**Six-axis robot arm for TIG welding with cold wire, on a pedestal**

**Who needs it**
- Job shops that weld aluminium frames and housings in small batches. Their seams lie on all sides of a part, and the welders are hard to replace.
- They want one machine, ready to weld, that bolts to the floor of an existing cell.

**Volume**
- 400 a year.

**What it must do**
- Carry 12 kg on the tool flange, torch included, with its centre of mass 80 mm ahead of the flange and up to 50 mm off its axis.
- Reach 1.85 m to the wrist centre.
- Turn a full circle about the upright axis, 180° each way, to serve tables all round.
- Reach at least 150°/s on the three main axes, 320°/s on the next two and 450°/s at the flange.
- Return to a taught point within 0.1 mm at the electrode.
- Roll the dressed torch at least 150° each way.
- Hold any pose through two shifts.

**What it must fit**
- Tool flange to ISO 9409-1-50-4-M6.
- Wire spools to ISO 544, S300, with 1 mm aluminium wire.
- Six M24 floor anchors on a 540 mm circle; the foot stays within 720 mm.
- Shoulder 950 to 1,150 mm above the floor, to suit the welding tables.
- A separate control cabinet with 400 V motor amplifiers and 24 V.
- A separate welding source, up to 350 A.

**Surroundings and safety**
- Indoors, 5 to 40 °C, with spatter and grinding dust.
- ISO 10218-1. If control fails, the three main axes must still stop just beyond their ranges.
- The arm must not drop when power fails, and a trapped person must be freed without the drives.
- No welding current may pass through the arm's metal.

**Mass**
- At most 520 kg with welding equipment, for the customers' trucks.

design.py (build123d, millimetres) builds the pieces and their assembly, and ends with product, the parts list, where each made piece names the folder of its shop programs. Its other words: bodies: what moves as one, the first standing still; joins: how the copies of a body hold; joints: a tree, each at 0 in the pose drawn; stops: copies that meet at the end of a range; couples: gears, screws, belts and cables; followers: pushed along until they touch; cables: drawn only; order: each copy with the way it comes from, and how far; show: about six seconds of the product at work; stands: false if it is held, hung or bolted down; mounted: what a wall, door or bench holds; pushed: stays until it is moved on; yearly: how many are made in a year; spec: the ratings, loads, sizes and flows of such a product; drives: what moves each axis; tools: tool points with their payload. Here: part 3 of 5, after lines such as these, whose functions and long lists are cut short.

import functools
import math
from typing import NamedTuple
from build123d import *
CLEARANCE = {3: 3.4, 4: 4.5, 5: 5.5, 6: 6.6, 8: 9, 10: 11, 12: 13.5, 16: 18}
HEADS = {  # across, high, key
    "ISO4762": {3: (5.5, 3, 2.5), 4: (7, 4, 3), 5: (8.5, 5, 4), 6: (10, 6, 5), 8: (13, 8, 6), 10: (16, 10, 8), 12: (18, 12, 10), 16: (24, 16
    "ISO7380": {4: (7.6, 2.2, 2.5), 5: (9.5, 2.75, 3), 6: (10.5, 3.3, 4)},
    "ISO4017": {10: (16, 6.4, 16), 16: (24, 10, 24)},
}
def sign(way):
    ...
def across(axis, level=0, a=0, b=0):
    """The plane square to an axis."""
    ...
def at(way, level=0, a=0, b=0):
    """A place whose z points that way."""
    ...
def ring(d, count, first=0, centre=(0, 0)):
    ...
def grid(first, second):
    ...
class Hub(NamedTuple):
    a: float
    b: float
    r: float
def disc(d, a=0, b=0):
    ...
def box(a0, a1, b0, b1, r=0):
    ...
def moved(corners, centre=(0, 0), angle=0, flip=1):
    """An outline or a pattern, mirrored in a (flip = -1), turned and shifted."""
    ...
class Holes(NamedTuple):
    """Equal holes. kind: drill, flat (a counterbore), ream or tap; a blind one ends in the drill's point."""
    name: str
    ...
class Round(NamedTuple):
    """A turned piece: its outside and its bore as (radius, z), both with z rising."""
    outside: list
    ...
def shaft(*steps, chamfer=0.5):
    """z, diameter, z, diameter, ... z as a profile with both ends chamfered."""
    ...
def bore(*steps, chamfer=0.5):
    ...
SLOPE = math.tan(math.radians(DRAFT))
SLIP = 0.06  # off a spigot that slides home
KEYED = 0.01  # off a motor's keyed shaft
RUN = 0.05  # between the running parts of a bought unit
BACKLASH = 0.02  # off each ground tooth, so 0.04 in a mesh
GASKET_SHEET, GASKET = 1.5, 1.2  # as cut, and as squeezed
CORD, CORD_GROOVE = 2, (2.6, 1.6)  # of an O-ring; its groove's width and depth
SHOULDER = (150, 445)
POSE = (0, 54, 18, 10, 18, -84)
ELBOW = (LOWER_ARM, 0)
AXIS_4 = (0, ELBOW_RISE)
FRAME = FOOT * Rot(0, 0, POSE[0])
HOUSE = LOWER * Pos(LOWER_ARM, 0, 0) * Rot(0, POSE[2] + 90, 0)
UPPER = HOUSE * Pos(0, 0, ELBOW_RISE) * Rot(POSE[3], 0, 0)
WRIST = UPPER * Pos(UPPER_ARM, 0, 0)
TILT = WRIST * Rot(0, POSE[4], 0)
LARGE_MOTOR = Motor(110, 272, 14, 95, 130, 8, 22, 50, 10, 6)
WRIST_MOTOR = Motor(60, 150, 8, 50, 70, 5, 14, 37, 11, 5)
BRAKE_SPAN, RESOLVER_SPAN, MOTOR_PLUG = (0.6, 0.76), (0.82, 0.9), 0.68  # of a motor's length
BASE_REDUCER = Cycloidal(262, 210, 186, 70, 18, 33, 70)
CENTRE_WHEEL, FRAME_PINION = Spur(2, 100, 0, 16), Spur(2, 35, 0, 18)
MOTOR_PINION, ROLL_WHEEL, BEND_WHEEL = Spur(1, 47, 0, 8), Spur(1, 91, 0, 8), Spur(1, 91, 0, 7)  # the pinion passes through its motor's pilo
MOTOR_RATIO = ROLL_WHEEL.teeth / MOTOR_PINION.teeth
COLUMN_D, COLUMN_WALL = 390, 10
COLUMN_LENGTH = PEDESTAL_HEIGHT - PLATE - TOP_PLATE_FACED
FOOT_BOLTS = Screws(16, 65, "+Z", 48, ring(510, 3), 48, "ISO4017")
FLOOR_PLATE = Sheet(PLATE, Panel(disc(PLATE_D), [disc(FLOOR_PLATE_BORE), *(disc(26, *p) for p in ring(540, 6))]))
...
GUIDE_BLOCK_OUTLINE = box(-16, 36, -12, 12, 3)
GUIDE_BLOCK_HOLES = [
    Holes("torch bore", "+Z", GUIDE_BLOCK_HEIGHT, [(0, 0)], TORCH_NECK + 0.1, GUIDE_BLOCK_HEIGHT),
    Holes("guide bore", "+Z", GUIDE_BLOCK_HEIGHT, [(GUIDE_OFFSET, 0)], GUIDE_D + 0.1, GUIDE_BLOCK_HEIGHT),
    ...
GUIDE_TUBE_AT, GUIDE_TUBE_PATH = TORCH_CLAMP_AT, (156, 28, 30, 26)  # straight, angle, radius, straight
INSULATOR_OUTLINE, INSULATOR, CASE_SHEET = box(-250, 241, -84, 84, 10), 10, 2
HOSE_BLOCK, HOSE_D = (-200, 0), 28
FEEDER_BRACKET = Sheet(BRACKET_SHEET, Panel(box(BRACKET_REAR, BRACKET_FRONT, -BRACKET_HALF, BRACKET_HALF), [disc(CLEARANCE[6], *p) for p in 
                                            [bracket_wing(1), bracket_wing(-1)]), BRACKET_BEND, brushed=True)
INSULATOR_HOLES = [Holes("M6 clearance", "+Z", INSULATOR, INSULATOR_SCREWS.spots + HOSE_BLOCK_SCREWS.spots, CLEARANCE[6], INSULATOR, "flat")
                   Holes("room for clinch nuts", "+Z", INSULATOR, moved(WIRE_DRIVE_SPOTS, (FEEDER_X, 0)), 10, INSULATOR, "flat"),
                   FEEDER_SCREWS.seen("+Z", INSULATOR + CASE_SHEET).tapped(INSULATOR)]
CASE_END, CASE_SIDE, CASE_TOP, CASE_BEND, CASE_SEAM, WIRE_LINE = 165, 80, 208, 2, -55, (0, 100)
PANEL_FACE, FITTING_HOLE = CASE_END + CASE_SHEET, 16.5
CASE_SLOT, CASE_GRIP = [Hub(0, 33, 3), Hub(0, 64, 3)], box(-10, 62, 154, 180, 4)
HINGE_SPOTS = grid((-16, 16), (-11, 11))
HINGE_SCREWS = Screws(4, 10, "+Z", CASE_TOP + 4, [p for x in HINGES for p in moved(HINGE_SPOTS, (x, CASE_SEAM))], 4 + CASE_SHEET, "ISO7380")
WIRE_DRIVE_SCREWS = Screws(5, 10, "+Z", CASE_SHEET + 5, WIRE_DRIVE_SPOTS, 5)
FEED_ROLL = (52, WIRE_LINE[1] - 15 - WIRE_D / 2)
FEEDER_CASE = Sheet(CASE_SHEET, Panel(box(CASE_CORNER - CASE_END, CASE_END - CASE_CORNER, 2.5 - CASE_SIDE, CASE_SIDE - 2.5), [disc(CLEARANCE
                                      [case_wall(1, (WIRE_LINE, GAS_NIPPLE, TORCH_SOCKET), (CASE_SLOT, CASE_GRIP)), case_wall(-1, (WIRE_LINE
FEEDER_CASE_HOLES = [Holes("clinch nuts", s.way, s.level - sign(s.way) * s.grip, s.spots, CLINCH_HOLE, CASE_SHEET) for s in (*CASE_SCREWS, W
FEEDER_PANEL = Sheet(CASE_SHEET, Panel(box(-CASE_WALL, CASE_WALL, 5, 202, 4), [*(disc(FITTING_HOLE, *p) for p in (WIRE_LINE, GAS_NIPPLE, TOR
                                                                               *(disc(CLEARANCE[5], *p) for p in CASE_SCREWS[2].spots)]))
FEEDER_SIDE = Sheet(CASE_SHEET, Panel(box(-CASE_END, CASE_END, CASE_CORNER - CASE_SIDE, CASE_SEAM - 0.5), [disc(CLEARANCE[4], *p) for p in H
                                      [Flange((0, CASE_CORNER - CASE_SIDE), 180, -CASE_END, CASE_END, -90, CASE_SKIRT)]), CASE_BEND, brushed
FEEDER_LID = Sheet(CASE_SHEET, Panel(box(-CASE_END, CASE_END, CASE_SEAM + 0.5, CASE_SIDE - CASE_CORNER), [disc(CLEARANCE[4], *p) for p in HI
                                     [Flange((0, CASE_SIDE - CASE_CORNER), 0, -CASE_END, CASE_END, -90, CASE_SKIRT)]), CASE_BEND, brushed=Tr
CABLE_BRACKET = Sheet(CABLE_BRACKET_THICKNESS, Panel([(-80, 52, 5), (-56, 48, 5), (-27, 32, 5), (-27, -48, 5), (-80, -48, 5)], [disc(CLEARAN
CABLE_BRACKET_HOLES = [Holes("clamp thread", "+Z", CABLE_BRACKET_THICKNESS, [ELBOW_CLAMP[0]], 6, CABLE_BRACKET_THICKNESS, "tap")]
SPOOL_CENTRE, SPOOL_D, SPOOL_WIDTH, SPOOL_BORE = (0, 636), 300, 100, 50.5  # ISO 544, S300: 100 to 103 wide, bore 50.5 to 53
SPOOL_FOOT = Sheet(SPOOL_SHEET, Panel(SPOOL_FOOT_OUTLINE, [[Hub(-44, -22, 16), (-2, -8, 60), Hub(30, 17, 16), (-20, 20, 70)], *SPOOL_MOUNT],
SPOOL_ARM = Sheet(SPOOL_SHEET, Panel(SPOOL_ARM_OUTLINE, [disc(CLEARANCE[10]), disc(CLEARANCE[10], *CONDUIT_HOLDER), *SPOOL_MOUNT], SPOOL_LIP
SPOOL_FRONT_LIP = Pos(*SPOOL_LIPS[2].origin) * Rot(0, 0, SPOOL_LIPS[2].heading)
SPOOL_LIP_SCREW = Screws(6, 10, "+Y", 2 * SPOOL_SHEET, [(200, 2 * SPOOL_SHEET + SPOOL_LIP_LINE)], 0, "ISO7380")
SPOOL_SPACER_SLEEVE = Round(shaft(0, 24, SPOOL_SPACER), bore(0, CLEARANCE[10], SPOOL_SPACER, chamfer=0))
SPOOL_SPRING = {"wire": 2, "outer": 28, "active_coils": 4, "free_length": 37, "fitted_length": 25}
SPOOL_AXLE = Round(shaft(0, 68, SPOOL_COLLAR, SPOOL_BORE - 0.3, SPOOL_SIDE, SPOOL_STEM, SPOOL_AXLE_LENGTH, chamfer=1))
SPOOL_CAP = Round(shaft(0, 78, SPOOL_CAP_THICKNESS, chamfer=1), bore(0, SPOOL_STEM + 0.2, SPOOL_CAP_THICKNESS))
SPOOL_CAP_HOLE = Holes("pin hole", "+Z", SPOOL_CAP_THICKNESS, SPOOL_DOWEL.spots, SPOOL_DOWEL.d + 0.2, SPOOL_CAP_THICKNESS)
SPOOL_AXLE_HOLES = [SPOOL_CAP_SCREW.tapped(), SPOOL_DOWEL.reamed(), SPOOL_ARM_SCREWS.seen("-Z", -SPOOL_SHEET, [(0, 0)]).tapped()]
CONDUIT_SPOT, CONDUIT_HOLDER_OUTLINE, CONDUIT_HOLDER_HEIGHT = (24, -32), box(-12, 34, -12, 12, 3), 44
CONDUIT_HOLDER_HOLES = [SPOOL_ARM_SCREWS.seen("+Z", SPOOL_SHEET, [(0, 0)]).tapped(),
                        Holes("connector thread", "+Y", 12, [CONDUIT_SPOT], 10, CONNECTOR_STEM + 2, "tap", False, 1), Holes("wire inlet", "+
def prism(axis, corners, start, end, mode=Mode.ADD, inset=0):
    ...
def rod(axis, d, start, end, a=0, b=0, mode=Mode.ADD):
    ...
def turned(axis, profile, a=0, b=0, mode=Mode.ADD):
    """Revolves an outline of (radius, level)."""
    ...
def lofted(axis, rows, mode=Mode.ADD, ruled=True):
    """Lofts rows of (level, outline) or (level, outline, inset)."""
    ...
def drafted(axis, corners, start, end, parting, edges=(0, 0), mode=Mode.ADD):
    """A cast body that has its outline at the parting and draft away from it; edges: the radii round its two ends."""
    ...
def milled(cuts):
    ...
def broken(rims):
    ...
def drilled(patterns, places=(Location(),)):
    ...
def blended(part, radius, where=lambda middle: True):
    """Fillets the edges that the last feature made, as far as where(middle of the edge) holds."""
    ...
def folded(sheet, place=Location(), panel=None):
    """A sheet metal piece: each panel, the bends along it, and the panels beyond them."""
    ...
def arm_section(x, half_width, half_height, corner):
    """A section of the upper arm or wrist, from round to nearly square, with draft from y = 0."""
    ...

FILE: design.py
# ---------------------------------------------------------------- castings
# Each has its skin (the outside as cast), its room (the core), and the piece as machined.

@functools.cache
def base_skin():
    with BuildPart() as foot:
        drafted("Z", BASE_PAD, -3, BASE_PAD_TOP, BASE_SKIRT, (0, 2.5))
        for flip in (1, -1):
            lofted("Z", [(z, [(x, flip * y, r) for x, y, r in corners]) for z, corners in BASE_GUSSET])
        for corners, height in SOLE_RELIEFS:
            drafted("Z", corners, -4, height, -4, (0, 2), Mode.SUBTRACT)
    with BuildPart() as rib:
        drafted("Z", BASE_RIB, BASE_DECK - 6, BASE_RIB_TOP, BASE_DECK - 6, (0, 2))
    with BuildPart() as skin:
        prism("X", BOX_SECTION, BOX_REAR - 3, -150)
        turned("Z", BOX_FRONT, mode=Mode.SUBTRACT)
        turned("Z", BASE_DRUM)
        blended(skin, 10, lambda middle: 20 < middle.Z < 90)
        with PolarLocations(0, len(FOOT_BOLTS.spots)):
            add(foot.part)
        with PolarLocations(0, BASE_RIBS):
            add(rib.part)
        lofted("Z", STOP_LUG)
    return skin.part


@functools.cache
def base_room():
    with BuildPart() as room:
        prism("X", BOX_ROOM, BOX_REAR - 6, -140)
        turned("Z", [(0, 98), (196, 98, 8), (252, 200), (0, 200)], mode=Mode.SUBTRACT)
        turned("Z", BASE_VAULT)
        for spot in BOTTOM_SCREWS.spots:
            drafted("Z", disc(22, *spot), -5, 34, -5, (0, 3), Mode.SUBTRACT)
    return room.part


def make_base():
    with BuildPart() as base:
        add(base_skin())
        add(base_room(), mode=Mode.SUBTRACT)
        milled(BASE_CUTS)
        broken(BASE_RIMS)
        drilled(BASE_HOLES)
    return base.part


@functools.cache
def base_cover_skin():
    with BuildPart() as skin:
        drafted("X", [(*c[:2], *(c[2:] or [6])) for c in BOX_SECTION], COVER_OUT - 2, COVER_IN + 2.5, COVER_IN + 2.5)
        lofted("X", [(x, [(-w, low, 2), (w, low, 2), (w, eaves, 3), (0, crown, 400), (-w, eaves, 3)]) for x, w, low, eaves, crown in HOOD_ROWS])
    return skin.part


def make_base_cover():
    with BuildPart() as cover:
        add(base_cover_skin())
        milled(BASE_COVER_CUTS)
        drilled(BASE_COVER_HOLES)
    return cover.part


def wedge_section(y):
    """The stop wedge of axis 2, whose flanks lie along the lower arm's edges."""
    (x, middle), half = WEDGE_BUFFER_AT, WEDGE_BUFFER[0] / 2
    back = WEDGE_SEAT - SLOPE * (y - middle)
    rear, front = (moved([(x + half + 3, sign(edge) * back, 3), (x - half - 1, sign(edge) * back, 3)], SHOULDER, 90 - angle) for angle, edge in WEDGE_FLANKS)
    return [*rear, *front[::-1], *WEDGE_TOES[y]]


@functools.cache
def frame_skin():
    with BuildPart() as skin:
        drafted("Y", FRAME_UPRIGHT, -100, FRAME_BACK + 3, 0, (10, 3))
        drafted("Y", FRAME_HUMP, -72, FRAME_SIDE + 3, 0, (8, 5))
        turned("Z", TURRET)
        blended(skin, 10)
        drafted("Y", PINION_CASE, -PINION_CASE_SIDE, PINION_CASE_SIDE, 0, (2, 2))
        lofted("Y", [(-101, FRAME_PANEL, -2), (-96, FRAME_PANEL, 3)], Mode.SUBTRACT)
        drafted("Y", disc(SHOULDER_BOSS_D, *SHOULDER), SHOULDER_FACE - 3, FRAME_BOSS_ROOT, FRAME_BOSS_ROOT)
        drafted("Y", FRAME_MARK_PAD, -104, FRAME_BOSS_ROOT, FRAME_BOSS_ROOT, (2, 0))
        drafted("Y", TURRET_PAD_OUTLINE, TURRET_PAD - 3, FRAME_BOSS_ROOT, FRAME_BOSS_ROOT)
        drafted("Y", box(120, STOP_PAD_FRONT, STOP_FACE - 4, 262, 4), -STOP_PAD_SIDE, STOP_PAD_SIDE, 0, (2, 2))
        drafted("Y", moved(box(-36, 36, POCKET_FLOOR - 12, POCKET_TOP + 12, 10), (STOP_PIN[0], STOP_PIVOT_AT)), 60, POCKET_END + 14, 60, (0, 5))
        lofted("Y", [(y, wedge_section(y)) for y in WEDGE_TOES])
    return skin.part


@functools.cache
def frame_room():
    with BuildPart() as pocket:
        section = moved(POCKET_HALF + moved(POCKET_HALF, flip=-1)[::-1], (0, STOP_PIVOT_AT))
        prism("X", section, STOP_PIN[0] - POCKET_LENGTH / 2, STOP_PIN[0] + POCKET_LENGTH / 2)
        fillet(pocket.faces().filter_by(Axis.X).edges(), 3)
    with BuildPart() as room:
        drafted("Y", PLUG_ROOM, -60, 62, 0, (5, 5))
        add(pocket.part)
        prism("Y", FRAME_WINDOW, 50, FRAME_SIDE + 6)
        turned("Z", GEAR_ROOM_1)
        turned("Z", PINION_ROOM, *MOTOR_1)
        turned("Y", [(0, SHOULDER_FACE - 6), (101, SHOULDER_FACE - 6), (101, OIL_FLOOR_2, 8), (43, OIL_FLOOR_2), (43, 0), (0, 0)], *SHOULDER)
        drafted("Y", moved(box(-68, 68, -68, 68, 16), SHOULDER), MOTOR_2_SEAT + 3, FRAME_BACK + 6, FRAME_BACK + 6, (5, 0))
    return room.part


def make_frame():
    with BuildPart() as frame:
        add(frame_skin())
        add(frame_room(), mode=Mode.SUBTRACT)
        milled(FRAME_CUTS)
        broken(FRAME_RIMS)
        drilled(FRAME_HOLES + FRAME_PORTS)
        drilled([WEDGE_SCREWS.tapped()], WEDGE_SEATS)
        for angle, cuts, patterns in TURRET_PORTS:
            with BuildPart(mode=Mode.PRIVATE) as port:
                for cut in cuts:
                    prism("X", cut.corners, cut.top, cut.floor)
                for holes in patterns:
                    rod("X", holes.d, holes.level, holes.level - holes.depth, *holes.spots[0])
            add(port.part, rotation=(0, 0, angle), mode=Mode.SUBTRACT)
    return frame.part

@functools.cache
def lower_arm_skin():
    with BuildPart() as shoulder_step:
        drafted("Y", box(-130, 20, -130, 130, 5), ARM_FACE - 1, SHOULDER_SCREWS.level - 2, ARM_FACE - 1, (0, 3))
        lofted("Y", [(y, [Hub(0, 0, 71), (60, -80, 9), (60, 80, 9)], inset) for y, inset in ((ARM_FACE - 2, 8), (-158, -1))], Mode.SUBTRACT)
    with BuildPart() as elbow_step:
        drafted("Y", box(878, 990, -90, 90, 5), ARM_FACE - 1, -165, ARM_FACE - 1)
        drafted("Y", [Hub(*ELBOW, 57), (879, 54, 6), (879, -54, 6)], -166, ELBOW_SCREWS.level - 2, -166, (0, 3))
        lofted("Y", [(y, [Hub(*ELBOW, 24), (884, 25, 6), (872, 44, 4), (872, -44, 4), (884, -25, 6)], inset) for y, inset in ((ARM_FACE - 2, 3), (-152, -1))], Mode.SUBTRACT)
    with BuildPart() as skin:
        lofted("Y", [(y, ARM_OUTLINE, inset) for y, inset in ARM_LEVELS])
        fillet([e for e in skin.edges() if abs((e @ 0).Y - (e @ 1).Y) < 0.1 and abs((e @ 0).Y - ARM_PARTING) > 1], 8)
        add([shoulder_step.part, elbow_step.part], mode=Mode.SUBTRACT)
        x, y = WEDGE_BUFFER_AT
        pad = STRIKE_PAD + SLOPE * (y - ARM_PARTING)
        drafted("Y", box(x - 38, x + 38, -pad, pad, 3), WEDGE_FACE - 2, -109, ARM_PARTING)
        for centre, profile in ARM_RELIEFS:
            turned("Y", profile, *centre, Mode.SUBTRACT)
        for spot in ARM_BOSSES + ARM_CLAMP_SCREWS.spots:
            turned("Y", [(0, ARM_BOSS_FACE - 2), (10.5, ARM_BOSS_FACE - 2), (14, -168), (0, -168)], *spot)
            blended(skin, 3)
        drafted("Y", box(BUFFER_X - 38, BUFFER_X + 38, BUFFER_SEAT - 3, 0, 3), ARM_PARTING - 17, ARM_PARTING + 17, ARM_PARTING)
        corners = [(seat * Pos(x, 0, z)).position for seat, ends in zip(ELBOW_SEATS, TONGUE_ENDS) for x, z in ends]
        lofted("Y", [(y, [(p.X, p.Z, 2) for p in corners], SLOPE * (y - corners[0].Y)) for y in (-135, TONGUE_FACE)])
    return skin.part


def arm_windows(start=ARM_FACE - 30):
    """The three openings through which the lower arm's core is held."""
    for x, length, width, end in ARM_OVALS:
        loft([Face(Wire.make_ellipse(length + SLOPE * (y - ARM_FACE), width + SLOPE * (y - ARM_FACE), across("Y", y, x))) for y in (start, end)])
    lofted("Y", [(y, ARM_SLOT, SLOPE * (ARM_FACE - y)) for y in (start, -165)])


@functools.cache
def lower_arm_room():
    with BuildPart() as room:
        lofted("Y", [(y, ARM_ROOM, inset) for y, inset in ARM_ROOM_LEVELS])
        for centre, profile in ARM_FLOORS:
            turned("Y", profile, *centre, Mode.SUBTRACT)
        arm_windows()
    return room.part


def make_lower_arm():
    with BuildPart() as arm:
        add(lower_arm_skin())
        add(lower_arm_room(), mode=Mode.SUBTRACT)
        milled(LOWER_ARM_CUTS)
        broken(LOWER_ARM_RIMS)
        drilled(LOWER_ARM_HOLES)
        drilled([ELBOW_THREAD], ELBOW_SEATS)
    return arm.part


@functools.cache
def arm_house_skin():
    with BuildPart() as skin:
        drafted("Y", HOUSE_OUTLINE, -HOUSE_SIDE - 1, HOUSE_SIDE + 1, HOUSE_PARTING)
        prism("X", HOUSE_SECTION, -130, 160, Mode.INTERSECT)
        drafted("Y", HOUSE_CHEEK, -HOUSE_SIDE, CHEEK_BACK, HOUSE_PARTING, (3, 3))
        drafted("Y", HOUSE_CHIN, -84, CHIN_BACK, HOUSE_PARTING, (4, 4))
        blended(skin, 3)
        lofted("Y", [(-HOUSE_SIDE - 1, HOUSE_SCALLOP), (-80, HOUSE_SCALLOP, 4)], Mode.SUBTRACT)
        drafted("Y", HOUSE_HEEL, -95, -80, -80)
        drafted("Y", HOUSE_MARK_PAD, -HOUSE_SIDE - 4, -80, -80, (1.5, 0))
        turned("Y", [(0, ELBOW_FACE - 3), (85, ELBOW_FACE - 3), (85.5, -HOUSE_SIDE - 2, 4), (88, -HOUSE_SIDE + 2), (0, -HOUSE_SIDE + 2)])
        lofted("Y", [(y, LIFTING_LUG, SLOPE * (ELBOW_BUFFER_AT[1] - y)) for y in (LUG_FACE, 1 - HOUSE_SIDE)])
        fillet([e for e in skin.edges() if abs(e.center().Y - LUG_FACE) < 0.01], 2.5)
        for screws in BRACKET_SCREWS:
            for spot in screws.spots:
                turned("Y", [(r, sign(screws.way) * y) for r, y in ((0, 84), (12.5, 84), (11, BRACKET_PAD + 2), (0, BRACKET_PAD + 2))], *spot)
    return skin.part


@functools.cache
def arm_house_room():
    with BuildPart() as room:
        prism("Y", HOUSE_ROOM, -90, 90)
        prism("X", HOUSE_ROOM_SECTION, -130, 160, Mode.INTERSECT)
        for y, z in GEAR_HOUSING_SCREWS.spots:
            prism("X", [Hub(y, z, 9), Hub(1.2 * y, z, 14)], 112, 130, Mode.SUBTRACT)
        for y, z in HATCH_SCREWS.spots:
            rod("X", 16, -100, -86, y, z, Mode.SUBTRACT)
        for screws in BRACKET_SCREWS:
            for spot in screws.spots:
                rod("Y", 22, sign(screws.way) * 72, sign(screws.way) * 84, *spot, Mode.SUBTRACT)
        prism("X", HOUSE_MOUTH, 120, 154)
        prism("X", HOUSE_HATCH, -120, -90)
        drafted("Z", box(66, 104, -58, 4, 8), -60, 84, -60)
        drafted("Y", box(65, 106, -103, -44, 8), -70, 5, HOUSE_PARTING, (5, 5))
        drafted("Y", disc(MOTOR_3_GLAND_D + 3, *MOTOR_3_GLAND), -14, 4, -14, (3, 0))
        prism("X", CHIN_MOUTH, 96, CHIN_FACE + 8)
        turned("Y", [(0, ELBOW_FACE - 6), (65, ELBOW_FACE - 6), (65, OIL_FLOOR_3, 2), (31, OIL_FLOOR_3), (31, MOTOR_3_SEAT + 6), (0, MOTOR_3_SEAT + 6)])
    return room.part


def make_arm_house():
    with BuildPart() as house:
        add(arm_house_skin())
        add(arm_house_room(), mode=Mode.SUBTRACT)
        milled(ARM_HOUSE_CUTS)
        broken(ARM_HOUSE_RIMS)
        drilled(ARM_HOUSE_HOLES + ARM_HOUSE_JIG_HOLES)
    return house.part


@functools.cache
def gear_housing_skin():
    with BuildPart() as skin:
        drafted("X", GEAR_BOX_OUTLINE, HOUSE_FRONT - 3, GEAR_BOX_FRONT, HOUSE_FRONT - 3, (0, 6))
        turned("X", GEAR_NOSE, *AXIS_4)
        drafted("X", [Hub(*p, 12) for p in CABLE_BRACKET_SCREWS.spots] + [Hub(-34, 56, 14)], 190, CABLE_BRACKET_SEAT + 3, 190)
        blended(skin, 3)
        for y, z in GEAR_HOUSING_SCREWS.spots:
            drafted("X", [Hub(y, z, 9.5), Hub(1.3 * y, z, 15)], GEAR_HOUSING_SCREWS.level + 2, 206, 206, mode=Mode.SUBTRACT)
    return skin.part


@functools.cache
def gear_housing_room():
    with BuildPart() as room:
        turned("X", GEAR_ROOM_4, *AXIS_4)
        for spot in WRIST_MOTORS:
            turned("X", [(0, 138), (32, 138), (31, 191, 5), (0, 191)], *spot)
    return room.part


def make_gear_housing():
    with BuildPart() as housing:
        add(gear_housing_skin())
        add(gear_housing_room(), mode=Mode.SUBTRACT)
        milled(GEAR_HOUSING_CUTS)
        drilled(GEAR_HOUSING_HOLES + GEAR_HOUSING_JIG_HOLES)
    return housing.part


@functools.cache
def upper_arm_skin():
    with BuildPart() as skin:
        loft([arm_section(*row) for row in TUBE_FLARE])
        turned("X", TUBE_ROOT)
        for side in (1, -1):
            prism("Z", [(338, side * 60), (356, side * TUBE_FLAT, 30), (575, side * TUBE_FLAT, 60), (628, side * 70), (338, side * 70)], -45, 45, Mode.SUBTRACT)
        for y, z in WRIST_SCREWS.spots:
            prism("X", [Hub(y, z, 9), Hub(1.5 * y, z * 1.1, 15)], 570, WRIST_SCREWS.level, Mode.SUBTRACT)
    return skin.part


@functools.cache
def upper_arm_room():
    with BuildPart() as room:
        turned("X", TUBE_ROOM)
    return room.part


def make_upper_arm():
    with BuildPart() as arm:
        add(upper_arm_skin())
        add(upper_arm_room(), mode=Mode.SUBTRACT)
        turned("X", [(0, 225), (0, JOURNAL_BORE[-1][1]), *JOURNAL_BORE[::-1], *TUBE_JOURNAL, (85, TUBE_START), (85, 225)], mode=Mode.SUBTRACT)
        turned("X", box(THREAD_RELIEF[1] / 2, 40, *THREAD_RELIEF[::2]), mode=Mode.SUBTRACT)
        milled(UPPER_ARM_CUTS)
        drilled([*UPPER_ARM_HOLES, UPPER_ARM_MARK])
    return arm.part


@functools.cache
def wrist_housing_skin():
    with BuildPart() as skin:
        loft([arm_section(*row) for row in WRIST_ROWS])
        prism("Z", [(-139, 70), (-137, WRIST_FAR_FACE + 3, 2), (10, WRIST_FAR_FACE + 3), (10, 70)], -70, 70, Mode.SUBTRACT)
        drafted("Y", disc(WRIST_BARREL), -68, WRIST_FAR_FACE + 3, 0, (2.5, 0))
        blended(skin, 3, lambda middle: middle.Y < WRIST_FAR_FACE)
        turned("Y", [(0, WRIST_CAP_FACE - 2.5), (WRIST_CAP_BOSS / 2 - 0.5, WRIST_CAP_FACE - 2.5), (WRIST_CAP_BOSS / 2, -69, 3), (48, -67), (0, -67)])
        lofted("Y", WRIST_RIB)
    return skin.part


@functools.cache
def wrist_housing_room():
    with BuildPart() as room:
        prism("Y", FORK_SLOT, -FORK_GAP, FORK_GAP)
        rod("Y", 58, WRIST_CAP_FACE - 6, 0)
        rod("Y", UNIT_5_BODY - 6, 0, WRIST_FAR_FACE + 6)
        drafted("Y", CHEEK_ROOM, -61, -45, -45)
        rod("Y", CARTRIDGE_D - 6, 0, WRIST_FAR_FACE + 6, CROSS_SHAFT)
        drafted("Y", [(-134, -36, 8), (-74, -36, 12), (-62, -16, 12), (-62, 16, 12), (-74, 36, 12), (-134, 36, 8)], -28, 28, 0, (3, 3))
        rod("X", CENTRING_D - 6, WRIST_ROOT - 6, -120)
    return room.part


def make_wrist_housing():
    with BuildPart() as housing:
        add(wrist_housing_skin())
        add(wrist_housing_room(), mode=Mode.SUBTRACT)
        milled(WRIST_HOUSING_CUTS)
        drilled(WRIST_HOUSING_HOLES)
    return housing.part


@functools.cache
def arm_house_cover_skin():
    with BuildPart() as skin:
        drafted("X", HATCH_OUTLINE, HATCH_SCREWS.level - 1.5, HATCH_IN + 2.5, HATCH_IN + 2.5, (1.5, 0))
        drafted("X", HOUSE_HATCH, HATCH_TOP, HATCH_IN, HATCH_IN, (5, 0))
    return skin.part


@functools.cache
def arm_house_cover_room():
    with BuildPart() as room:
        drafted("X", HATCH_ROOM, HATCH_TOP + 6, HATCH_IN + 4, HATCH_IN + 2.5, (3, 0))
    return room.part


def make_arm_house_cover():
    with BuildPart() as cover:
        add(arm_house_cover_skin())
        add(arm_house_cover_room(), mode=Mode.SUBTRACT)
        milled(ARM_HOUSE_COVER_CUTS)
        drilled(ARM_HOUSE_COVER_HOLES)
    return cover.part


@functools.cache
def wrist_cover_skin():
    with BuildPart() as skin:
        drafted("Y", WRIST_COVER_OUTLINE, WRIST_COVER_RIM, WRIST_COVER_TOP, WRIST_COVER_RIM, (0, 4))
    return skin.part


@functools.cache
def wrist_cover_room():
    ceiling = WRIST_COVER_TOP - 5
    with BuildPart() as room:
        lofted("Y", [(WRIST_COVER_RIM - 1, WRIST_COVER_OUTLINE, 4.5), (ceiling, WRIST_COVER_OUTLINE, 5.5)])
        fillet(room.faces().sort_by(Axis.Y)[-1].edges(), 3)
        for spot in WRIST_COVER_SCREWS.spots + WRIST_COVER_DOWELS.spots:
            drafted("Y", disc(12, *spot), WRIST_COVER_RIM - 2, ceiling + 1, ceiling + 1, mode=Mode.SUBTRACT)
        drafted("Y", disc(17, *IDLER_SPOT), IDLER_PAD - 2.5, ceiling + 1, ceiling + 1, mode=Mode.SUBTRACT)
    return room.part


def make_wrist_cover():
    with BuildPart() as cover:
        add(wrist_cover_skin())
        add(wrist_cover_room(), mode=Mode.SUBTRACT)
        milled(WRIST_COVER_CUTS)
        drilled(WRIST_COVER_HOLES)
    return cover.part


# ---------------------------------------------------------------- cut and bent pieces

def sheet_piece(sheet, holes=(), cuts=(), rims=(), place=Location()):
    with BuildPart() as piece:
        folded(sheet)
        broken(rims)
        milled(cuts)
        drilled(holes, [place])
    return piece.part


def make_floor_plate():
    return sheet_piece(FLOOR_PLATE, rims=FLOOR_PLATE_RIMS)


def make_top_plate():
    return sheet_piece(TOP_PLATE, TOP_PLATE_HOLES, TOP_PLATE_SEATS, TOP_PLATE_RIMS)


def make_column():
    with BuildPart() as column:
        with BuildSketch():
            Circle(COLUMN_D / 2)
            Circle(COLUMN_D / 2 - COLUMN_WALL, mode=Mode.SUBTRACT)
        extrude(amount=COLUMN_LENGTH)
    return column.part


def make_bottom_plate():
    return sheet_piece(BOTTOM_PLATE)


def make_stop_plate():
    return sheet_piece(STOP_PLATE)


def make_clamp_ring():
    return sheet_piece(CLAMP_RING, CLAMP_RING_HOLES)


def make_frame_cover():
    return sheet_piece(FRAME_COVER, FRAME_COVER_HOLES)


def make_base_gasket():
    return sheet_piece(BASE_GASKET)


def make_frame_gasket():
    return sheet_piece(FRAME_GASKET)


def make_arm_house_gasket():
    return sheet_piece(ARM_HOUSE_GASKET)


def make_clamp_foot():
    return sheet_piece(CLAMP_FOOT, CLAMP_FOOT_HOLES)


def make_cable_bracket():
    return sheet_piece(CABLE_BRACKET, CABLE_BRACKET_HOLES)


def make_feeder_bracket():
    return sheet_piece(FEEDER_BRACKET)


def make_feeder_case():
    return sheet_piece(FEEDER_CASE, FEEDER_CASE_HOLES)


def make_feeder_panel():
    return sheet_piece(FEEDER_PANEL)


def make_feeder_side():
    return sheet_piece(FEEDER_SIDE)


def make_feeder_lid():
    return sheet_piece(FEEDER_LID)


def make_spool_foot():
    return sheet_piece(SPOOL_FOOT)


def make_spool_arm():
    return sheet_piece(SPOOL_ARM, [SPOOL_LIP_SCREW.tapped(SPOOL_SHEET)], place=SPOOL_FRONT_LIP)


def make_measurement_board():
    with BuildPart() as board:
        with BuildSketch():
            Rectangle(*BOARD_SIZE)
            with Locations(*BOARD_HOLES):
                Circle(4.3 / 2, mode=Mode.SUBTRACT)
        extrude(amount=BOARD_THICKNESS)
    return board.part


def make_guide_tube():
    first, angle, radius, last = GUIDE_TUBE_PATH
    with BuildPart() as tube:
        with BuildLine(Plane.XZ):
            straight = Line((0, 0), (0, first))
            bend = JernArc(straight @ 1, straight % 1, radius, angle)
            Line(bend @ 1, bend @ 1 + (bend % 1) * last)
        with BuildSketch():
            Circle(GUIDE_D / 2)
            Circle(GUIDE_D / 2 - GUIDE_WALL, mode=Mode.SUBTRACT)
        sweep()
    return tube.part


def make_buffer():
    length, width, height = BUFFER_SIZE
    with BuildPart() as buffer:
        lofted("Z", [(z, box(-length / 2, length / 2, -width / 2, width / 2, 7), inset) for z, inset in ((0, 0), (height, 4))])
        fillet(buffer.faces().sort_by(Axis.Z)[-1].edges(), 2)
        drilled(BUFFER_HOLES)
    return buffer.part


# ---------------------------------------------------------------- turned pieces and gears

def turned_piece(shape, holes=()):
    with BuildPart() as piece:
        turned("Z", shape.profile)
        drilled(holes)
    return piece.part


def flat(d, start, end):
    """The flat that drives a gear."""
    prism("Z", box(d / 2 - FLAT, d, -d, d), start, end, Mode.SUBTRACT)


def keyway(d, width, start, end):
    prism("Z", box(0, d / 2 + KEY_RISE[width], -width / 2, width / 2), start, end, Mode.SUBTRACT)


def key(d, width, start, end):
    prism("Z", box(d / 2 - 2, d / 2 + KEY_RISE[width] - 0.3, 0.01 - width / 2, width / 2 - 0.01), start, end)


def flank(module, teeth, addendum=1):
    """An involute flank of 20 degrees from root to tip, as (radius, half the angle of the gap)."""
    pitch, pressure = module * teeth / 2, math.radians(20)
    base, root = pitch * math.cos(pressure), pitch - 1.25 * module
    start = max(base, root)
    radii = [start + (pitch + addendum * module - start) * k / 5 for k in range(6)]
    gap = math.pi / 2 / teeth + BACKLASH / 2 / pitch - (math.tan(pressure) - pressure)
    return root, [(r, gap + math.tan(math.acos(base / r)) - math.acos(base / r)) for r in radii]


def tooth_gap(module, teeth, angle=0, addendum=1):
    """The flanks and the floor of the gap that lies at an angle, and its two tips."""
    root, points = flank(module, teeth, addendum)
    sides = [[Vector(r * math.cos(angle + side * a), r * math.sin(angle + side * a)) for r, a in points] for side in (-1, 1)]
    feet = [side[0].normalized() * root for side in sides]
    edges = [*(Edge.make_spline(side) for side in sides), Edge.make_line(*feet)]
    edges += [Edge.make_line(foot, side[0]) for foot, side in zip(feet, sides) if (foot - side[0]).length > 1e-6]
    return edges, [side[-1] for side in sides]


def spur_gear(gear, blank, key_width=0, holes=()):
    rim = gear.tip - 3 * gear.module
    gaps = [tooth_gap(gear.module, gear.teeth, (k + 0.5) * math.tau / gear.teeth) for k in range(gear.teeth)]
    edges = [edge for flanks, _ in gaps for edge in flanks]
    for (_, (_, first)), (_, (second, _)) in zip(gaps, gaps[1:] + gaps[:1]):
        edges.append(Edge.make_three_point_arc(first, (first + second).normalized() * gear.tip, second))
    with BuildPart() as wheel:
        turned("Z", [(min(r, rim), z) for r, z in blank.profile])
        drilled(holes)
        if key_width:
            keyway(2 * blank.inside[1][0], key_width, 0, blank.inside[-1][1])
        extrude(Pos(0, 0, gear.start) * Face(Wire(edges), [Wire.make_circle(rim)]), gear.end - gear.start, dir=(0, 0, 1))
    return wheel.part


def make_centre_wheel():
    return spur_gear(CENTRE_WHEEL, CENTRE_WHEEL_BLANK, holes=[CENTRE_WHEEL_SCREWS.clear()])


def make_frame_pinion():
    return spur_gear(FRAME_PINION, FRAME_PINION_BLANK, LARGE_MOTOR.key)


def make_motor_pinion():
    return spur_gear(MOTOR_PINION, MOTOR_PINION_BLANK, WRIST_MOTOR.key)

def make_roll_wheel():
    return spur_gear(ROLL_WHEEL, ROLL_WHEEL_BLANK, ROLL_KEY)


def make_bend_wheel():
    return spur_gear(BEND_WHEEL, BEND_WHEEL_BLANK, holes=[BEND_WHEEL_THREAD])


def make_cable_tube():
    return turned_piece(CABLE_TUBE)


def make_stop_pin():
    return turned_piece(STOP_PIN_SHAPE, [STOP_PIN_HOLE])


def make_seal_track():
    return turned_piece(SEAL_TRACK)


def make_centring_ring():
    return turned_piece(CENTRING_RING, [KEEPER_SCREWS.tapped()])


def make_mitre_spacer():
    return turned_piece(MITRE_SPACER)


def make_bearing_cartridge():
    return turned_piece(CARTRIDGE, CARTRIDGE_HOLES)


def make_trunnion():
    return turned_piece(TRUNNION, TRUNNION_HOLES)


def make_side_cap():
    return turned_piece(SIDE_CAP)


def make_tool_flange():
    return turned_piece(TOOL_FLANGE, [*TOOL_FLANGE_HOLES, FLANGE_MARK])


def make_torch_adapter():
    return turned_piece(TORCH_ADAPTER, TORCH_ADAPTER_HOLES)


def make_spool_spacer():
    return turned_piece(SPOOL_SPACER_SLEEVE)


def make_spool_axle():
    return turned_piece(SPOOL_AXLE, SPOOL_AXLE_HOLES)


def make_spool_cap():
    return turned_piece(SPOOL_CAP, [SPOOL_CAP_HOLE])


def make_spool_spring():
    return make_ring(SPOOL_SPRING["outer"] - 2 * SPOOL_SPRING["wire"], SPOOL_SPRING["outer"], SPOOL_SPRING["fitted_length"], 0)


def flatted_shaft(shape, d, flats, holes=()):
    with BuildPart() as piece:
        turned("Z", shape.profile)
        for span in flats:
            flat(d, *span)
        drilled(holes)
    return piece.part


def make_drive_tube():
    return flatted_shaft(DRIVE_TUBE, TUBE_MITRE.bore, DRIVE_TUBE_FLATS, BUSH_SEATS)


def make_drive_shaft():
    return flatted_shaft(DRIVE_SHAFT, SMALL_MITRE.bore, DRIVE_SHAFT_FLATS, DRIVE_SHAFT_THREADS)


def make_cross_tube():
    return flatted_shaft(CROSS_TUBE, TUBE_MITRE.bore, CROSS_TUBE_FLATS)


def make_cross_shaft():
    return flatted_shaft(INNER_SHAFT, SMALL_MITRE.bore, INNER_SHAFT_FLATS, INNER_SHAFT_THREADS)


def make_centre_shaft():
    return flatted_shaft(CENTRE_SHAFT, SMALL_MITRE.bore, CENTRE_SHAFT_FLATS, CENTRE_SHAFT_THREADS)


def make_idler_axle():
    return turned_piece(IDLER_AXLE, [AXLE_SCREW.tapped()])


# ---------------------------------------------------------------- milled pieces

def milled_piece(axis, corners, start, end, cuts=(), holes=(), inset=0):
    with BuildPart() as piece:
        prism(axis, corners, start, end, inset=inset)
        milled(cuts)
        drilled(holes)
    return piece.part


def make_button_guard():
    return milled_piece("Z", BUTTON_GUARD_OUTLINE, 0, BUTTON_GUARD, holes=BUTTON_GUARD_HOLES)


def make_pin_buffer():
    return milled_piece("X", PIN_BUFFER, -STOP_PIN_D / 2, STOP_PIN_D / 2)


def make_gland_lid():
    return milled_piece("Z", GLAND_LID_OUTLINE, 0, GLAND_LID_HEIGHT, GLAND_LID_CUTS, GLAND_LID_HOLES)


def make_motor_plate():
    return milled_piece("Z", MOTOR_PLATE_OUTLINE, 0, MOTOR_PLATE, MOTOR_PLATE_CUTS, MOTOR_PLATE_HOLES, MOTOR_PLATE_PLAY)


def make_lantern():
    with BuildPart() as lantern:
        prism("Z", LANTERN_OUTLINE, 0, LANTERN_LENGTH)
        rod("Z", LANTERN_SPIGOT[0], -LANTERN_SPIGOT[1], 0)
        milled(LANTERN_CUTS)
        drilled(LANTERN_HOLES)
    return lantern.part


def make_tilt_body():
    return milled_piece("Y", TILT_OUTLINE, -TILT_SIDE, TILT_SIDE, TILT_BODY_CUTS, TILT_BODY_HOLES + TILT_JIG_HOLES)


def make_torch_holder():
    return milled_piece("Y", HOLDER_OUTLINE, -TORCH_CLAMP_SIZE[1] / 2, TORCH_CLAMP_SIZE[1] / 2, TORCH_HOLDER_CUTS, TORCH_HOLDER_HOLES)


def make_torch_clamp():
    return milled_piece("Z", TORCH_CLAMP_OUTLINE, 0, TORCH_CLAMP_SIZE[2], TORCH_CLAMP_CUTS, TORCH_CLAMP_HOLES)


def make_guide_block():
    return milled_piece("Z", GUIDE_BLOCK_OUTLINE, 0, GUIDE_BLOCK_HEIGHT, holes=GUIDE_BLOCK_HOLES)


def make_conduit_holder():
    return milled_piece("Z", CONDUIT_HOLDER_OUTLINE, -CONDUIT_HOLDER_HEIGHT, 0, holes=CONDUIT_HOLDER_HOLES)


def make_insulating_board():
    return milled_piece("Z", INSULATOR_OUTLINE, 0, INSULATOR, holes=INSULATOR_HOLES)


# ---------------------------------------------------------------- bought units

def end_thread(motor):
    """The tapped hole in a motor's shaft end."""
    return Holes("shaft end", "-Z", 1 - motor.reach, [(0, 0)], motor.screw, 2.5 * motor.screw, "tap")


def make_stator(motor, main_axis=True):
    """A servo motor's housing with its winding: flange on z = 0, shaft toward -z."""
    half, head = motor.square / 2, HEADS["ISO4762"][motor.screw][0]
    with BuildPart() as stator:
        prism("Z", box(-half, half, -half, half, motor.square / 16), 0, motor.length)
        chamfer(stator.faces().sort_by(Axis.Z)[-1].edges(), 2)
        turned("Z", Round(shaft(-3, motor.pilot - SLIP, 1)).profile)
        for a, b in ring(motor.circle, 4, 45):
            prism("Z", [Hub(a, b, head / 2 + 2), Hub(1.5 * a, 1.5 * b, head / 2 + motor.circle / 5)], motor.flange, motor.length, Mode.SUBTRACT)
        drilled([Holes("flange", "+Z", motor.flange, ring(motor.circle, 4, 45), CLEARANCE[motor.screw], motor.flange)])
        with BuildSketch(Plane.XY.offset(motor.flange + 4)):
            with PolarLocations(half, 4), GridLocations(0, 7, 1, int(motor.square / 12)):
                Rectangle(4, 3)
        extrude(amount=0.72 * motor.length - motor.flange, mode=Mode.SUBTRACT)
        with BuildSketch(Plane.XY.offset(0.78 * motor.length)):
            Rectangle(motor.square + 2, motor.square + 2)
            Rectangle(motor.square - 2, motor.square - 2, mode=Mode.SUBTRACT)
        extrude(amount=1.5, mode=Mode.SUBTRACT)
        if main_axis:
            for spot in grid((6 - half, half - 6), (-0.45 * half, 0.45 * half)):
                turned("Z", [(0, motor.length), (3.5, motor.length), (3.5, motor.length + 3, 1.5), (0, motor.length + 3)], *spot)
            for x in (-half / 2, half / 2):
                turned("Y", [(0, -half), (3, -half), (3, -half - 1.5, 1), (0, -half - 1.5)], x, 0.94 * motor.length)
            rod("Y", 22, half - 4, half + 16, 0, MOTOR_PLUG * motor.length)
            turned("Z", box(motor.pilot / 2, motor.pilot / 2 + CORD_GROOVE[0], 0, CORD_GROOVE[1]), mode=Mode.SUBTRACT)
        else:
            rod("Z", MOTOR_SOCKET[0], motor.length - 2, motor.length + MOTOR_SOCKET[1])
        turned("Z", Round(shaft(-3, motor.shaft + 6 + 2 * RUN, motor.flange, 0.56 * motor.square, 0.6 * motor.length, 0.7 * motor.square, motor.length - 5, chamfer=0)).profile, mode=Mode.SUBTRACT)
    return stator.part


def make_rotor(motor):
    with BuildPart() as rotor:
        turned("Z", Round(shaft(1 - motor.reach, motor.shaft - KEYED, -motor.shoulder, motor.shaft + 6, motor.flange + RUN, 0.55 * motor.square, 0.6 * motor.length - RUN, motor.shaft + 6, 0.92 * motor.length)).profile)
        key(motor.shaft, motor.key, 3 - motor.reach, -motor.shoulder - 6)
        drilled([end_thread(motor)])
    return rotor.part


def make_motor_ring(motor, start, end):
    """The brake or the resolver, between two fractions of the motor's length."""
    return turned_piece(Round(shaft(start * motor.length, 0.7 * motor.square, end * motor.length), bore(start * motor.length, motor.shaft + 6 + 2 * RUN, end * motor.length)))


def make_cycloidal_case(unit, screws, spots, jacks=()):
    inside = bore(6, unit.carrier + 2 * RUN, 32, unit.carrier - 12, 48, unit.carrier + 2 * RUN, unit.case_end)
    outside = shaft(6, unit.body, unit.flange_from, unit.flange, unit.flange_to, unit.body - SLIP,
                    unit.groove, unit.body - 2 * CORD_GROOVE[1], unit.groove + CORD_GROOVE[0], unit.body - SLIP, unit.case_end, chamfer=1)
    jacking = Holes("jacking threads", "-Z", unit.flange_from, jacks, screws.d + 2, screws.grip, "tap")
    return turned_piece(Round(outside, inside), [screws.seen("-Z", unit.flange_from, spots).clear(), jacking])


def make_cycloidal_carrier(unit, inside, *holes):
    outside = shaft(0, unit.carrier - SLIP, 32 - RUN, unit.carrier - 12 - 2 * RUN, 48 + RUN, unit.carrier, unit.length)
    return turned_piece(Round(outside, inside), holes)


def make_base_carrier():
    inside = bore(0, CABLE_TUBE_D + 0.3, TUBE_GROOVE, CABLE_TUBE_D + 2 * CORD_GROOVE[1], TUBE_GROOVE + CORD_GROOVE[0], CABLE_TUBE_D + 0.3,
                  10 - RUN, 76 + 2 * RUN, 50 - RUN, 104 + 2 * RUN, 60 + RUN, 96 + 2 * RUN, BASE_REDUCER.length)
    return make_cycloidal_carrier(BASE_REDUCER, inside, CARRIER_THREADS[0])


def sun_bore(unit, step):
    """The blind bore of a carrier, in which the sun gear runs."""
    return [(0, 0), (0, SUN_END - RUN), *bore(SUN_END - RUN, 24 + 2 * RUN, step, 40, unit.length, chamfer=0)]


def make_input_gear(motor, seat, screw):
    """The sun gear of a cycloidal reducer, keyed to a motor whose flange is at seat."""
    tip, end = seat - motor.reach, seat - motor.shoulder
    with BuildPart() as gear:
        turned("Z", Round(shaft(SUN_END, 24, tip - 5, motor.shaft + 14, end)).profile)
        rod("Z", motor.shaft, tip, end, mode=Mode.SUBTRACT)
        keyway(motor.shaft, motor.key, tip, end)
        drilled([screw.sunk(HEADS[screw.norm][screw.d][0] + 1, screw.level - SUN_END), screw.clear()])
    return gear.part


def make_centre_gear():
    seat = CENTRE_WHEEL_AT + CENTRE_WHEEL_WEB[0] - CARRIER_1
    return turned_piece(Round(shaft(10, 76, 50, 104, 60, 96, seat, CENTRE_WHEEL_BORE - SLIP, seat + 6), bore(10, CABLE_TUBE_D + 2, seat + 6)), [CENTRE_GEAR_THREADS])


def make_roll_input():
    with BuildPart() as wave:
        turned("Z", UNIT_4[2].profile)
        key(WAVE_SHAFT_4, ROLL_KEY, ROLL_WHEEL_AT, ROLL_WHEEL_AT + ROLL_HUB)
    return wave.part


def flatted_bore(d, start, end):
    with BuildSketch(Plane.XY.offset(start)) as hole:
        Circle(d / 2)
        with Locations((d - FLAT, 0)):
            Rectangle(d, d, mode=Mode.SUBTRACT)
    extrude(hole.sketch, end - start, mode=Mode.SUBTRACT)


def make_mitre(gear):
    """A straight mitre gear with its apex at the origin; the teeth are involutes on the back cone."""
    pitch, slant = gear.module * gear.teeth / 2, math.sqrt(0.5)
    toe = 1 - gear.face * slant / pitch
    tip, root = ((pitch + h * gear.module * slant, pitch - h * gear.module * slant) for h in (1, -2))
    back_cone = Plane((0, 0, 2 * pitch), x_dir=(1, 0, -1), z_dir=(1, 0, 1))
    flanks, tips = tooth_gap(gear.module, gear.teeth / slant, addendum=1.1)
    heel = back_cone * Face(Wire([*flanks, Edge.make_three_point_arc(tips[0], (tips[0].length + gear.module / 4, 0), tips[1])]))
    gap = Solid.make_loft([heel.transform_geometry(Matrix([[f, 0, 0, 0], [0, f, 0, 0], [0, 0, f, 0]])).outer_wire() for f in (toe - 0.1, 1.1)], ruled=True)
    with BuildPart() as mitre:
        turned("Z", [(0, gear.front), (2 * pitch * toe - gear.front, gear.front), (tip[0] * toe, tip[1] * toe), tip, root, (gear.hub / 2, root[1]), (gear.hub / 2, gear.back), (0, gear.back)])
        with PolarLocations(0, gear.teeth, 180 / gear.teeth):
            add(gap, mode=Mode.SUBTRACT)
        flatted_bore(gear.bore, gear.front, gear.back)
    return mitre.part


def make_wrist_gear(d, hub=0):
    steps = (-hub, 22, 0) if hub else (0,)
    with BuildPart() as gear:
        add(spur_gear(WRIST_GEAR, Round(shaft(*steps, 2 * WRIST_GEAR.tip, WRIST_GEAR.end))))
        flatted_bore(d, -hub, WRIST_GEAR.end)
    return gear.part


def make_idler():
    """The gear, which is also its bearing's outer ring."""
    return spur_gear(IDLER, Round(shaft(0, 2 * IDLER.tip, IDLER.end), bore(0, IDLER_RING[1] + 2 * RUN, IDLER.end)))


def make_coupling():
    with BuildPart() as coupling:
        turned("Z", Round(shaft(COUPLING[0], 30, 121, 26, 129, 30, COUPLING[1]), bore(COUPLING[0], WRIST_MOTOR.shaft, DRIVE_SHAFT_AT, JOURNAL_D, COUPLING[1])).profile)
        keyway(WRIST_MOTOR.shaft, WRIST_MOTOR.key, COUPLING[0], DRIVE_SHAFT_AT)
    return coupling.part


def make_ring(d, outside, width, edge=0.3):
    """A washer, bush or seal."""
    return turned_piece(Round(shaft(0, outside, width, chamfer=edge), bore(0, d, width, chamfer=edge)))


def make_o_ring(middle, level):
    with BuildPart() as o_ring:
        with Locations((0, 0, level)):
            Torus(middle / 2, CORD / 2)
    return o_ring.part


def make_case_o_ring(unit):
    return make_o_ring(unit.body - CORD_GROOVE[1], unit.groove + CORD_GROOVE[0] / 2)


def make_motor_o_ring(motor):
    return make_o_ring(motor.pilot + CORD, CORD_GROOVE[1] / 2)


def make_circlip():
    with BuildPart() as circlip:
        add(make_ring(*CIRCLIP, 0))
        prism("Z", box(-CIRCLIP[1], 0, -2, 2), 0, CIRCLIP[2], Mode.SUBTRACT)
    return circlip.part


def make_lock_nut():
    """Its face on z = 0 bears on the inner ring only."""
    d, outside, width = LOCK_NUT
    with BuildPart() as nut:
        turned("Z", Round(shaft(0, d + 11, 1, outside, width), bore(0, d, width)).profile)
        with BuildSketch():
            with PolarLocations(outside / 2, 6):
                Rectangle(8, 11)
        extrude(amount=width, mode=Mode.SUBTRACT)
    return nut.part


def make_earth_lug():
    with BuildPart() as lug:
        prism("Z", [Hub(0, 0, 6), Hub(-10, 0, 2)], -EARTH_SCREW.grip, 0)
        rod("X", 5, -18, -8, 0, -2.6)
        drilled([EARTH_SCREW.seen("+Z", 0, [(0, 0)]).clear()])
    return lug.part


def make_bearing(d, outside, width):
    """The inner ring, and the outer ring with its balls and shields."""
    inner, shield = d + 0.32 * (outside - d), d + 0.7 * (outside - d)
    return make_ring(d, inner, width), turned_piece(Round(shaft(0, outside, width, chamfer=0.3), bore(0, shield, 0.3, inner + 2 * RUN, width - 0.3, shield, width, chamfer=0)))


def hexagon(width, start, end, mode=Mode.ADD):
    prism("Z", ring(width / math.cos(math.pi / 6), 6), start, end, mode)


@functools.cache
def make_screw(norm, d, length):
    head, high, size = HEADS[norm][d]
    with BuildPart() as screw:
        turned("Z", [(0, -length), (0.4 * d, -length), (d / 2, 0.1 * d - length), (d / 2, 0), (0, 0)])
        if norm == "ISO4017":
            hexagon(size, 0, high)
        else:
            edge = (0.7 if norm == "ISO7380" else 0.1) * high
            turned("Z", [(0, 0), (head / 2, 0), (head / 2, high - edge), (head / 2 - edge, high), (0, high)])
            hexagon(size, 0.45 * high, high, Mode.SUBTRACT)
    return screw.part


def make_dowel(d, length):
    return turned_piece(Round(shaft(0, d, length, chamfer=d / 10)))


def make_stud_buffer(d, height, stud):
    return turned_piece(Round([(stud / 2, -1.25 * stud), (stud / 2, 0), (d / 2, 0), (d / 2, height - 1), (d / 2 - 1, height)]))


def make_wedge_buffer():
    length, width, height = WEDGE_BUFFER
    with BuildPart() as buffer:
        prism("Z", box(-length / 2, length / 2, -width / 2, width / 2, 3), 0, height)
        fillet(buffer.faces().sort_by(Axis.Z)[-1].edges(), 2)
        drilled([WEDGE_SCREWS.sunk(11, height - WEDGE_SCREWS.level), WEDGE_SCREWS.clear()])
    return buffer.part


def make_socket_plug(shape, size):
    """A set screw or screw plug."""
    top = shape.outside[-1][1]
    with BuildPart() as plug:
        turned("Z", shape.profile)
        hexagon(size, top - size, top, Mode.SUBTRACT)
    return plug.part


def make_hex_fitting(shape, width, start, end):
    """A gland, nut, nipple or standoff."""
    with BuildPart() as fitting:
        turned("Z", Round(shape.outside).profile)
        hexagon(width, start, end)
        if shape.inside:
            turned("Z", Round(shape.inside).profile, mode=Mode.SUBTRACT)
    return fitting.part


def make_gland(cable_d, thread=20):
    return make_hex_fitting(Round(shaft(-6, thread, 0, thread + 2, GLAND_HEIGHT, chamfer=1), bore(-6, thread - 6, 8, cable_d, GLAND_HEIGHT)), thread + 4, 0, 5)


def make_twin_clamp():
    length, width, height = CLAMP_SIZE
    with BuildPart() as clamp:
        prism("Z", box(-length / 2, length / 2, -width / 2, width / 2, 4), 0, height)
        for side in (-1, 1):
            turned("Z", [(0, height), (3.5, height), (3.5, height + 2, 1.5), (0, height + 2)], 0, side * (width / 2 - 5))
        drilled([Holes("cables", "+X", length / 2, grid((-CABLE_GAP / 2, CABLE_GAP / 2), [height / 2]), CABLE_D, length), CLAMP_SCREW.clear()])
    return clamp.part


def make_base_clamp():
    width, height, length = BASE_CLAMP_SIZE
    return milled_piece("Z", box(-width / 2, width / 2, -height / 2, height / 2, 3), 0, length, holes=[
        *(Holes("cable", "+Z", length, [(y, z)], d, length) for (z, y), d in zip(BUNDLE, RISERS)), BASE_CLAMP_SCREWS.seen("+Z", length, BASE_CLAMP_SPOTS).clear()])


def make_junction():
    return milled_piece("X", JUNCTION_OUTLINE, JUNCTION_SCREWS.level, JUNCTION_SEAT, holes=[JUNCTION_SCREWS.clear()])


def make_motor_plug():
    """An angled plug, with its coupling nut on z = 0 and its lead toward +x."""
    out, high = MOTOR_PLUG_OUTLET
    with BuildPart() as plug:
        turned("Z", Round(shaft(0, 22, 10, 20, high + 10)).profile)
        turned("X", Round(shaft(0, 17, out - 10, 19, out)).profile, 0, high)
        rod("Z", MOTOR_SOCKET[0], 0, MOTOR_SOCKET[1] - MOTOR_PLUG_AT, mode=Mode.SUBTRACT)
    return plug.part


def make_hose_post():
    with BuildPart() as post:
        turned("Z", Round(shaft(-12, 10, 0, 16, HOSE_POST_HEIGHT)).profile)
        hexagon(19, 0, 8)
        rod("Y", HOSE_D + 12, -12, 12, 0, HOSE_POST_HEIGHT)
        prism("Y", disc(HOSE_D, 0, HOSE_POST_HEIGHT), -12, 12, Mode.SUBTRACT)
    return post.part


def make_grip():
    """A recessed grip that snaps into the feeder's front."""
    inside = CASE_END - CASE_SHEET
    with BuildPart() as grip:
        prism("X", CASE_GRIP, PANEL_FACE, PANEL_FACE + 1.5, inset=-2)
        prism("X", CASE_GRIP, inside, PANEL_FACE, inset=0.1)
        lofted("X", [(inside - 12, CASE_GRIP, 0.5), (inside, CASE_GRIP, -0.4)])
        prism("X", CASE_GRIP, inside - 11, PANEL_FACE + 1.5, Mode.SUBTRACT, 1.2)
    return grip.part


def make_cable_tie():
    loop = box(ARM_BOSS_FACE - 22, ARM_FACE + ARM_WALL, -19, 19, 1)
    with BuildPart() as tie:
        prism("X", loop, -2, 2, inset=-1.2)
        prism("X", loop, -2, 2, Mode.SUBTRACT)
        prism("X", box(ARM_BOSS_FACE - 28, ARM_BOSS_FACE - 23, -4, 4), -4, 4)
    return tie.part


def make_power_connector():
    with BuildPart() as connector:
        prism("Z", box(-21.5, 21.5, -70, 70, 3), 0, 4)
        prism("Z", box(-21.5, 21.5, -60, 60, 5), 4, 80)
        chamfer(connector.faces().sort_by(Axis.Z)[-1].edges(), 3)
        prism("Z", box(-17, 17, -55, 55, 6), -16, 0)
        rod("X", 10, -25, 25, 0, 42)
        drilled([POWER_PLUG_SCREWS.seen("+Z", 4, moved(POWER_PLUG_SCREWS.spots, (-POWER_PLUG[0], -POWER_PLUG[1]))).clear()])
    return connector.part


def make_battery():
    with BuildPart() as battery:
        prism("Z", box(-42, 42, -12, 12, 3), 0, 3)
        prism("Z", box(-28, 28, -17, 17, 4), 0, 20)
        drilled([BATTERY_SCREWS.seen("+Z", 3, moved(BATTERY_SCREWS.spots, (-BATTERY[0], -BATTERY[1]))).clear()])
    return battery.part

def make_hinge():
    with BuildPart() as hinge:
        prism("Z", box(-25, 25, -17, 17, 3), 0, 4)
        rod("X", 12, -25, 25, 0, 7)
        drilled([HINGE_SCREWS.seen("+Z", 4, HINGE_SPOTS).clear()])
    return hinge.part


def make_sleeve():
    """The ribbed bend protector of the wire conduit."""
    ribs = [point for k in range(14) for point in ((21 - 0.9 * k, 36 + 13.5 * k), (21 - 0.9 * k, 45 + 13.5 * k), (19 - 0.9 * k, 47 + 13.5 * k))]
    return turned_piece(Round([(8, -10), (8, 0), (23, 0), (23, 32), *ribs], bore(-10, CONDUIT_D, 32, CONDUIT_D + 0.5, ribs[-1][1], chamfer=0)))


def make_wire_drive():
    """Four-roll feed plate with its worm gear motor."""
    top = WIRE_DRIVE_SCREWS.level
    with BuildPart() as drive:
        prism("Z", box(20, 126, -42, 40, 4), CASE_SHEET, top)
        prism("Y", box(20, 126, top - 1, 150, 4), 8, 16)
        prism("Y", box(42, 104, 55, 115, 8), 16, 64)
        rod("X", 56, -70, 42, 42, 85)
        for x, z in grid((FEED_ROLL[0], FEED_ROLL[0] + 42), (FEED_ROLL[1], FEED_ROLL[1] + 31))[1:]:
            rod("Y", 30, -6, 8, x, z)
        rod("Y", 10 + 2 * RUN, 8, 30 + RUN, *FEED_ROLL, Mode.SUBTRACT)
        drilled([WIRE_DRIVE_SCREWS.clear()])
    return drive.part


def make_hose_block():
    return milled_piece("Z", box(-20, 20, -32, 32, 4), -44, 0, holes=[HOSE_BLOCK_THREADS, Holes("hose", "+X", 20, [(0, -26)], HOSE_D + 1, 20, "flat")])


def make_spool():
    return turned_piece(Round(shaft(0, SPOOL_D, 5, 250, SPOOL_WIDTH - 5, SPOOL_D, SPOOL_WIDTH, chamfer=1.5), bore(0, SPOOL_BORE, SPOOL_WIDTH)))


def make_collision_sensor():
    x, y, z = SENSOR_PLUG
    with BuildPart() as sensor:
        turned("Z", Round(shaft(SENSOR_AT - 3, SENSOR_PILOT - SLIP, SENSOR_AT, 64, SENSOR_SCREWS.level, 46, 60, 40, 64, 46, SENSOR_END)).profile)
        prism("Z", box(x - 8, x + 8, 16, 48, 2), 26, 60)
        rod("Y", 10, 40, y, x, z - 4)
        turned("Z", Round(shaft(z - 24, 6, z - 14, 11, z + 4)).profile, x, y)
        drilled([SENSOR_SCREWS.clear(), HOLDER_SCREWS.tapped(12), SENSOR_DOWEL.mating(SENSOR_SCREWS.grip), HOLDER_DOWELS.reamed(8)])
    return sensor.part


def make_torch_handle():
    return turned_piece(Round(shaft(TORCH_TOP, TORCH_D, TORCH_SHELL[0], chamfer=1), bore(TORCH_TOP, TORCH_CORE, TORCH_SHELL[0], chamfer=0)))


def make_torch_neck():
    with BuildPart() as neck:
        prism("Z", box(-15, 15, -15, 15, 5), *TORCH_SHELL)
        rod("Z", TORCH_NECK, *TORCH_SHELL, mode=Mode.SUBTRACT)
        for y, z in ((-7, 147), (7, 167)):
            turned("X", [(0, 15), (3, 15), (3, 16.5, 1), (0, 16.5)], y, z)
            rod("X", 3, 12, 15, -y, z, Mode.SUBTRACT)
    return neck.part


def make_torch_insulator():
    return turned_piece(Round(shaft(TORCH_SHELL[0], TORCH_NECK, TORCH_SHELL[1], 26, GUIDE_BLOCK_AT, TORCH_NECK, HEAT_SHIELD[0]), bore(TORCH_SHELL[0], TORCH_CORE, HEAT_SHIELD[0], chamfer=0)))


def make_torch_core():
    """The current tube with its collet and electrode."""
    return turned_piece(Round([*shaft(TORCH_TOP, TORCH_CORE, 262, 2.4, TORCH_TIP - 4, chamfer=0), (0.2, TORCH_TIP)]))


def make_gas_nozzle():
    return turned_piece(Round([(8.5, HEAT_SHIELD[1]), (8.5, 278), (5.5, 283), (5.5, 297)], [(5, HEAT_SHIELD[1]), (5, 276), (4, 283), (4, 297)]))


# ---------------------------------------------------------------- places
SQUEEZED = Pos(0, 0, (GASKET - GASKET_SHEET) / 2)
SHOULDER_AXIS = at("+Y", CARRIER_2, *SHOULDER)
MOTOR_PLACES = [
    FRAME * at("+Z", MOTOR_1_SEAT, *MOTOR_1), FRAME * at("+Y", MOTOR_2_SEAT, *SHOULDER) * Rot(0, 0, 90), HOUSE * at("+Y", MOTOR_3_SEAT),
    *(HOUSE * at("-X", HOUSE_FRONT, *spot) for spot in WRIST_MOTORS), HOUSE * at("-X", HOUSE_FRONT - LANTERN_LENGTH, *AXIS_4),
]
# Each gear stands with a gap where its mate has a tooth
PINION_TURNS = [angle + 180 + (angle - POSE[3]) * MOTOR_RATIO + 180 / MOTOR_PINION.teeth for angle in MOTOR_ANGLES]
GEAR_TURN = 180 / WRIST_GEAR.teeth
MITRE_TURN = GEAR_TURN - 180 / SMALL_MITRE.teeth
ROTOR_PLACES = [place * Rot(0, 0, -turn) for place, turn in zip(MOTOR_PLACES, (180, 0, 0, *PINION_TURNS, 0))]
MOTOR_PLUGS = [place * Pos(0, 0, WRIST_MOTOR.length + MOTOR_PLUG_AT) * Rot(0, 0, turn) for place, turn in zip(MOTOR_PLACES[3:], MOTOR_PLUG_TURNS)]
SUN_PLACES = [ROTOR_PLACES[1] * Pos(0, 0, CARRIER_2 - MOTOR_2_SEAT), ROTOR_PLACES[2] * Pos(0, 0, CARRIER_3 - MOTOR_3_SEAT)]
ALONG_4 = HOUSE * at("+X", 0, *AXIS_4)
ALONG_ARM = UPPER * at("+X")
APEX = WRIST * Pos(CROSS_SHAFT, 0, 0)
ALONG_SHAFT, WAVE_6 = ALONG_ARM * Rot(0, 0, MITRE_TURN), TILT * at("+X") * Rot(0, 0, MITRE_TURN - POSE[4])
CROSS, CENTRE = (place * at("+Y") * Rot(0, 0, GEAR_TURN) for place in (APEX, WRIST))
IDLER_AXIS = WRIST * at("+Y", 0, *IDLER_SPOT)
SMALL_MITRES = [ALONG_SHAFT * at("-Z", APEX_AT), CROSS, CENTRE * at("-Z"), WAVE_6]
PIVOT = FRAME * at("+Z", STOP_PIVOT_AT, *STOP_PIN)
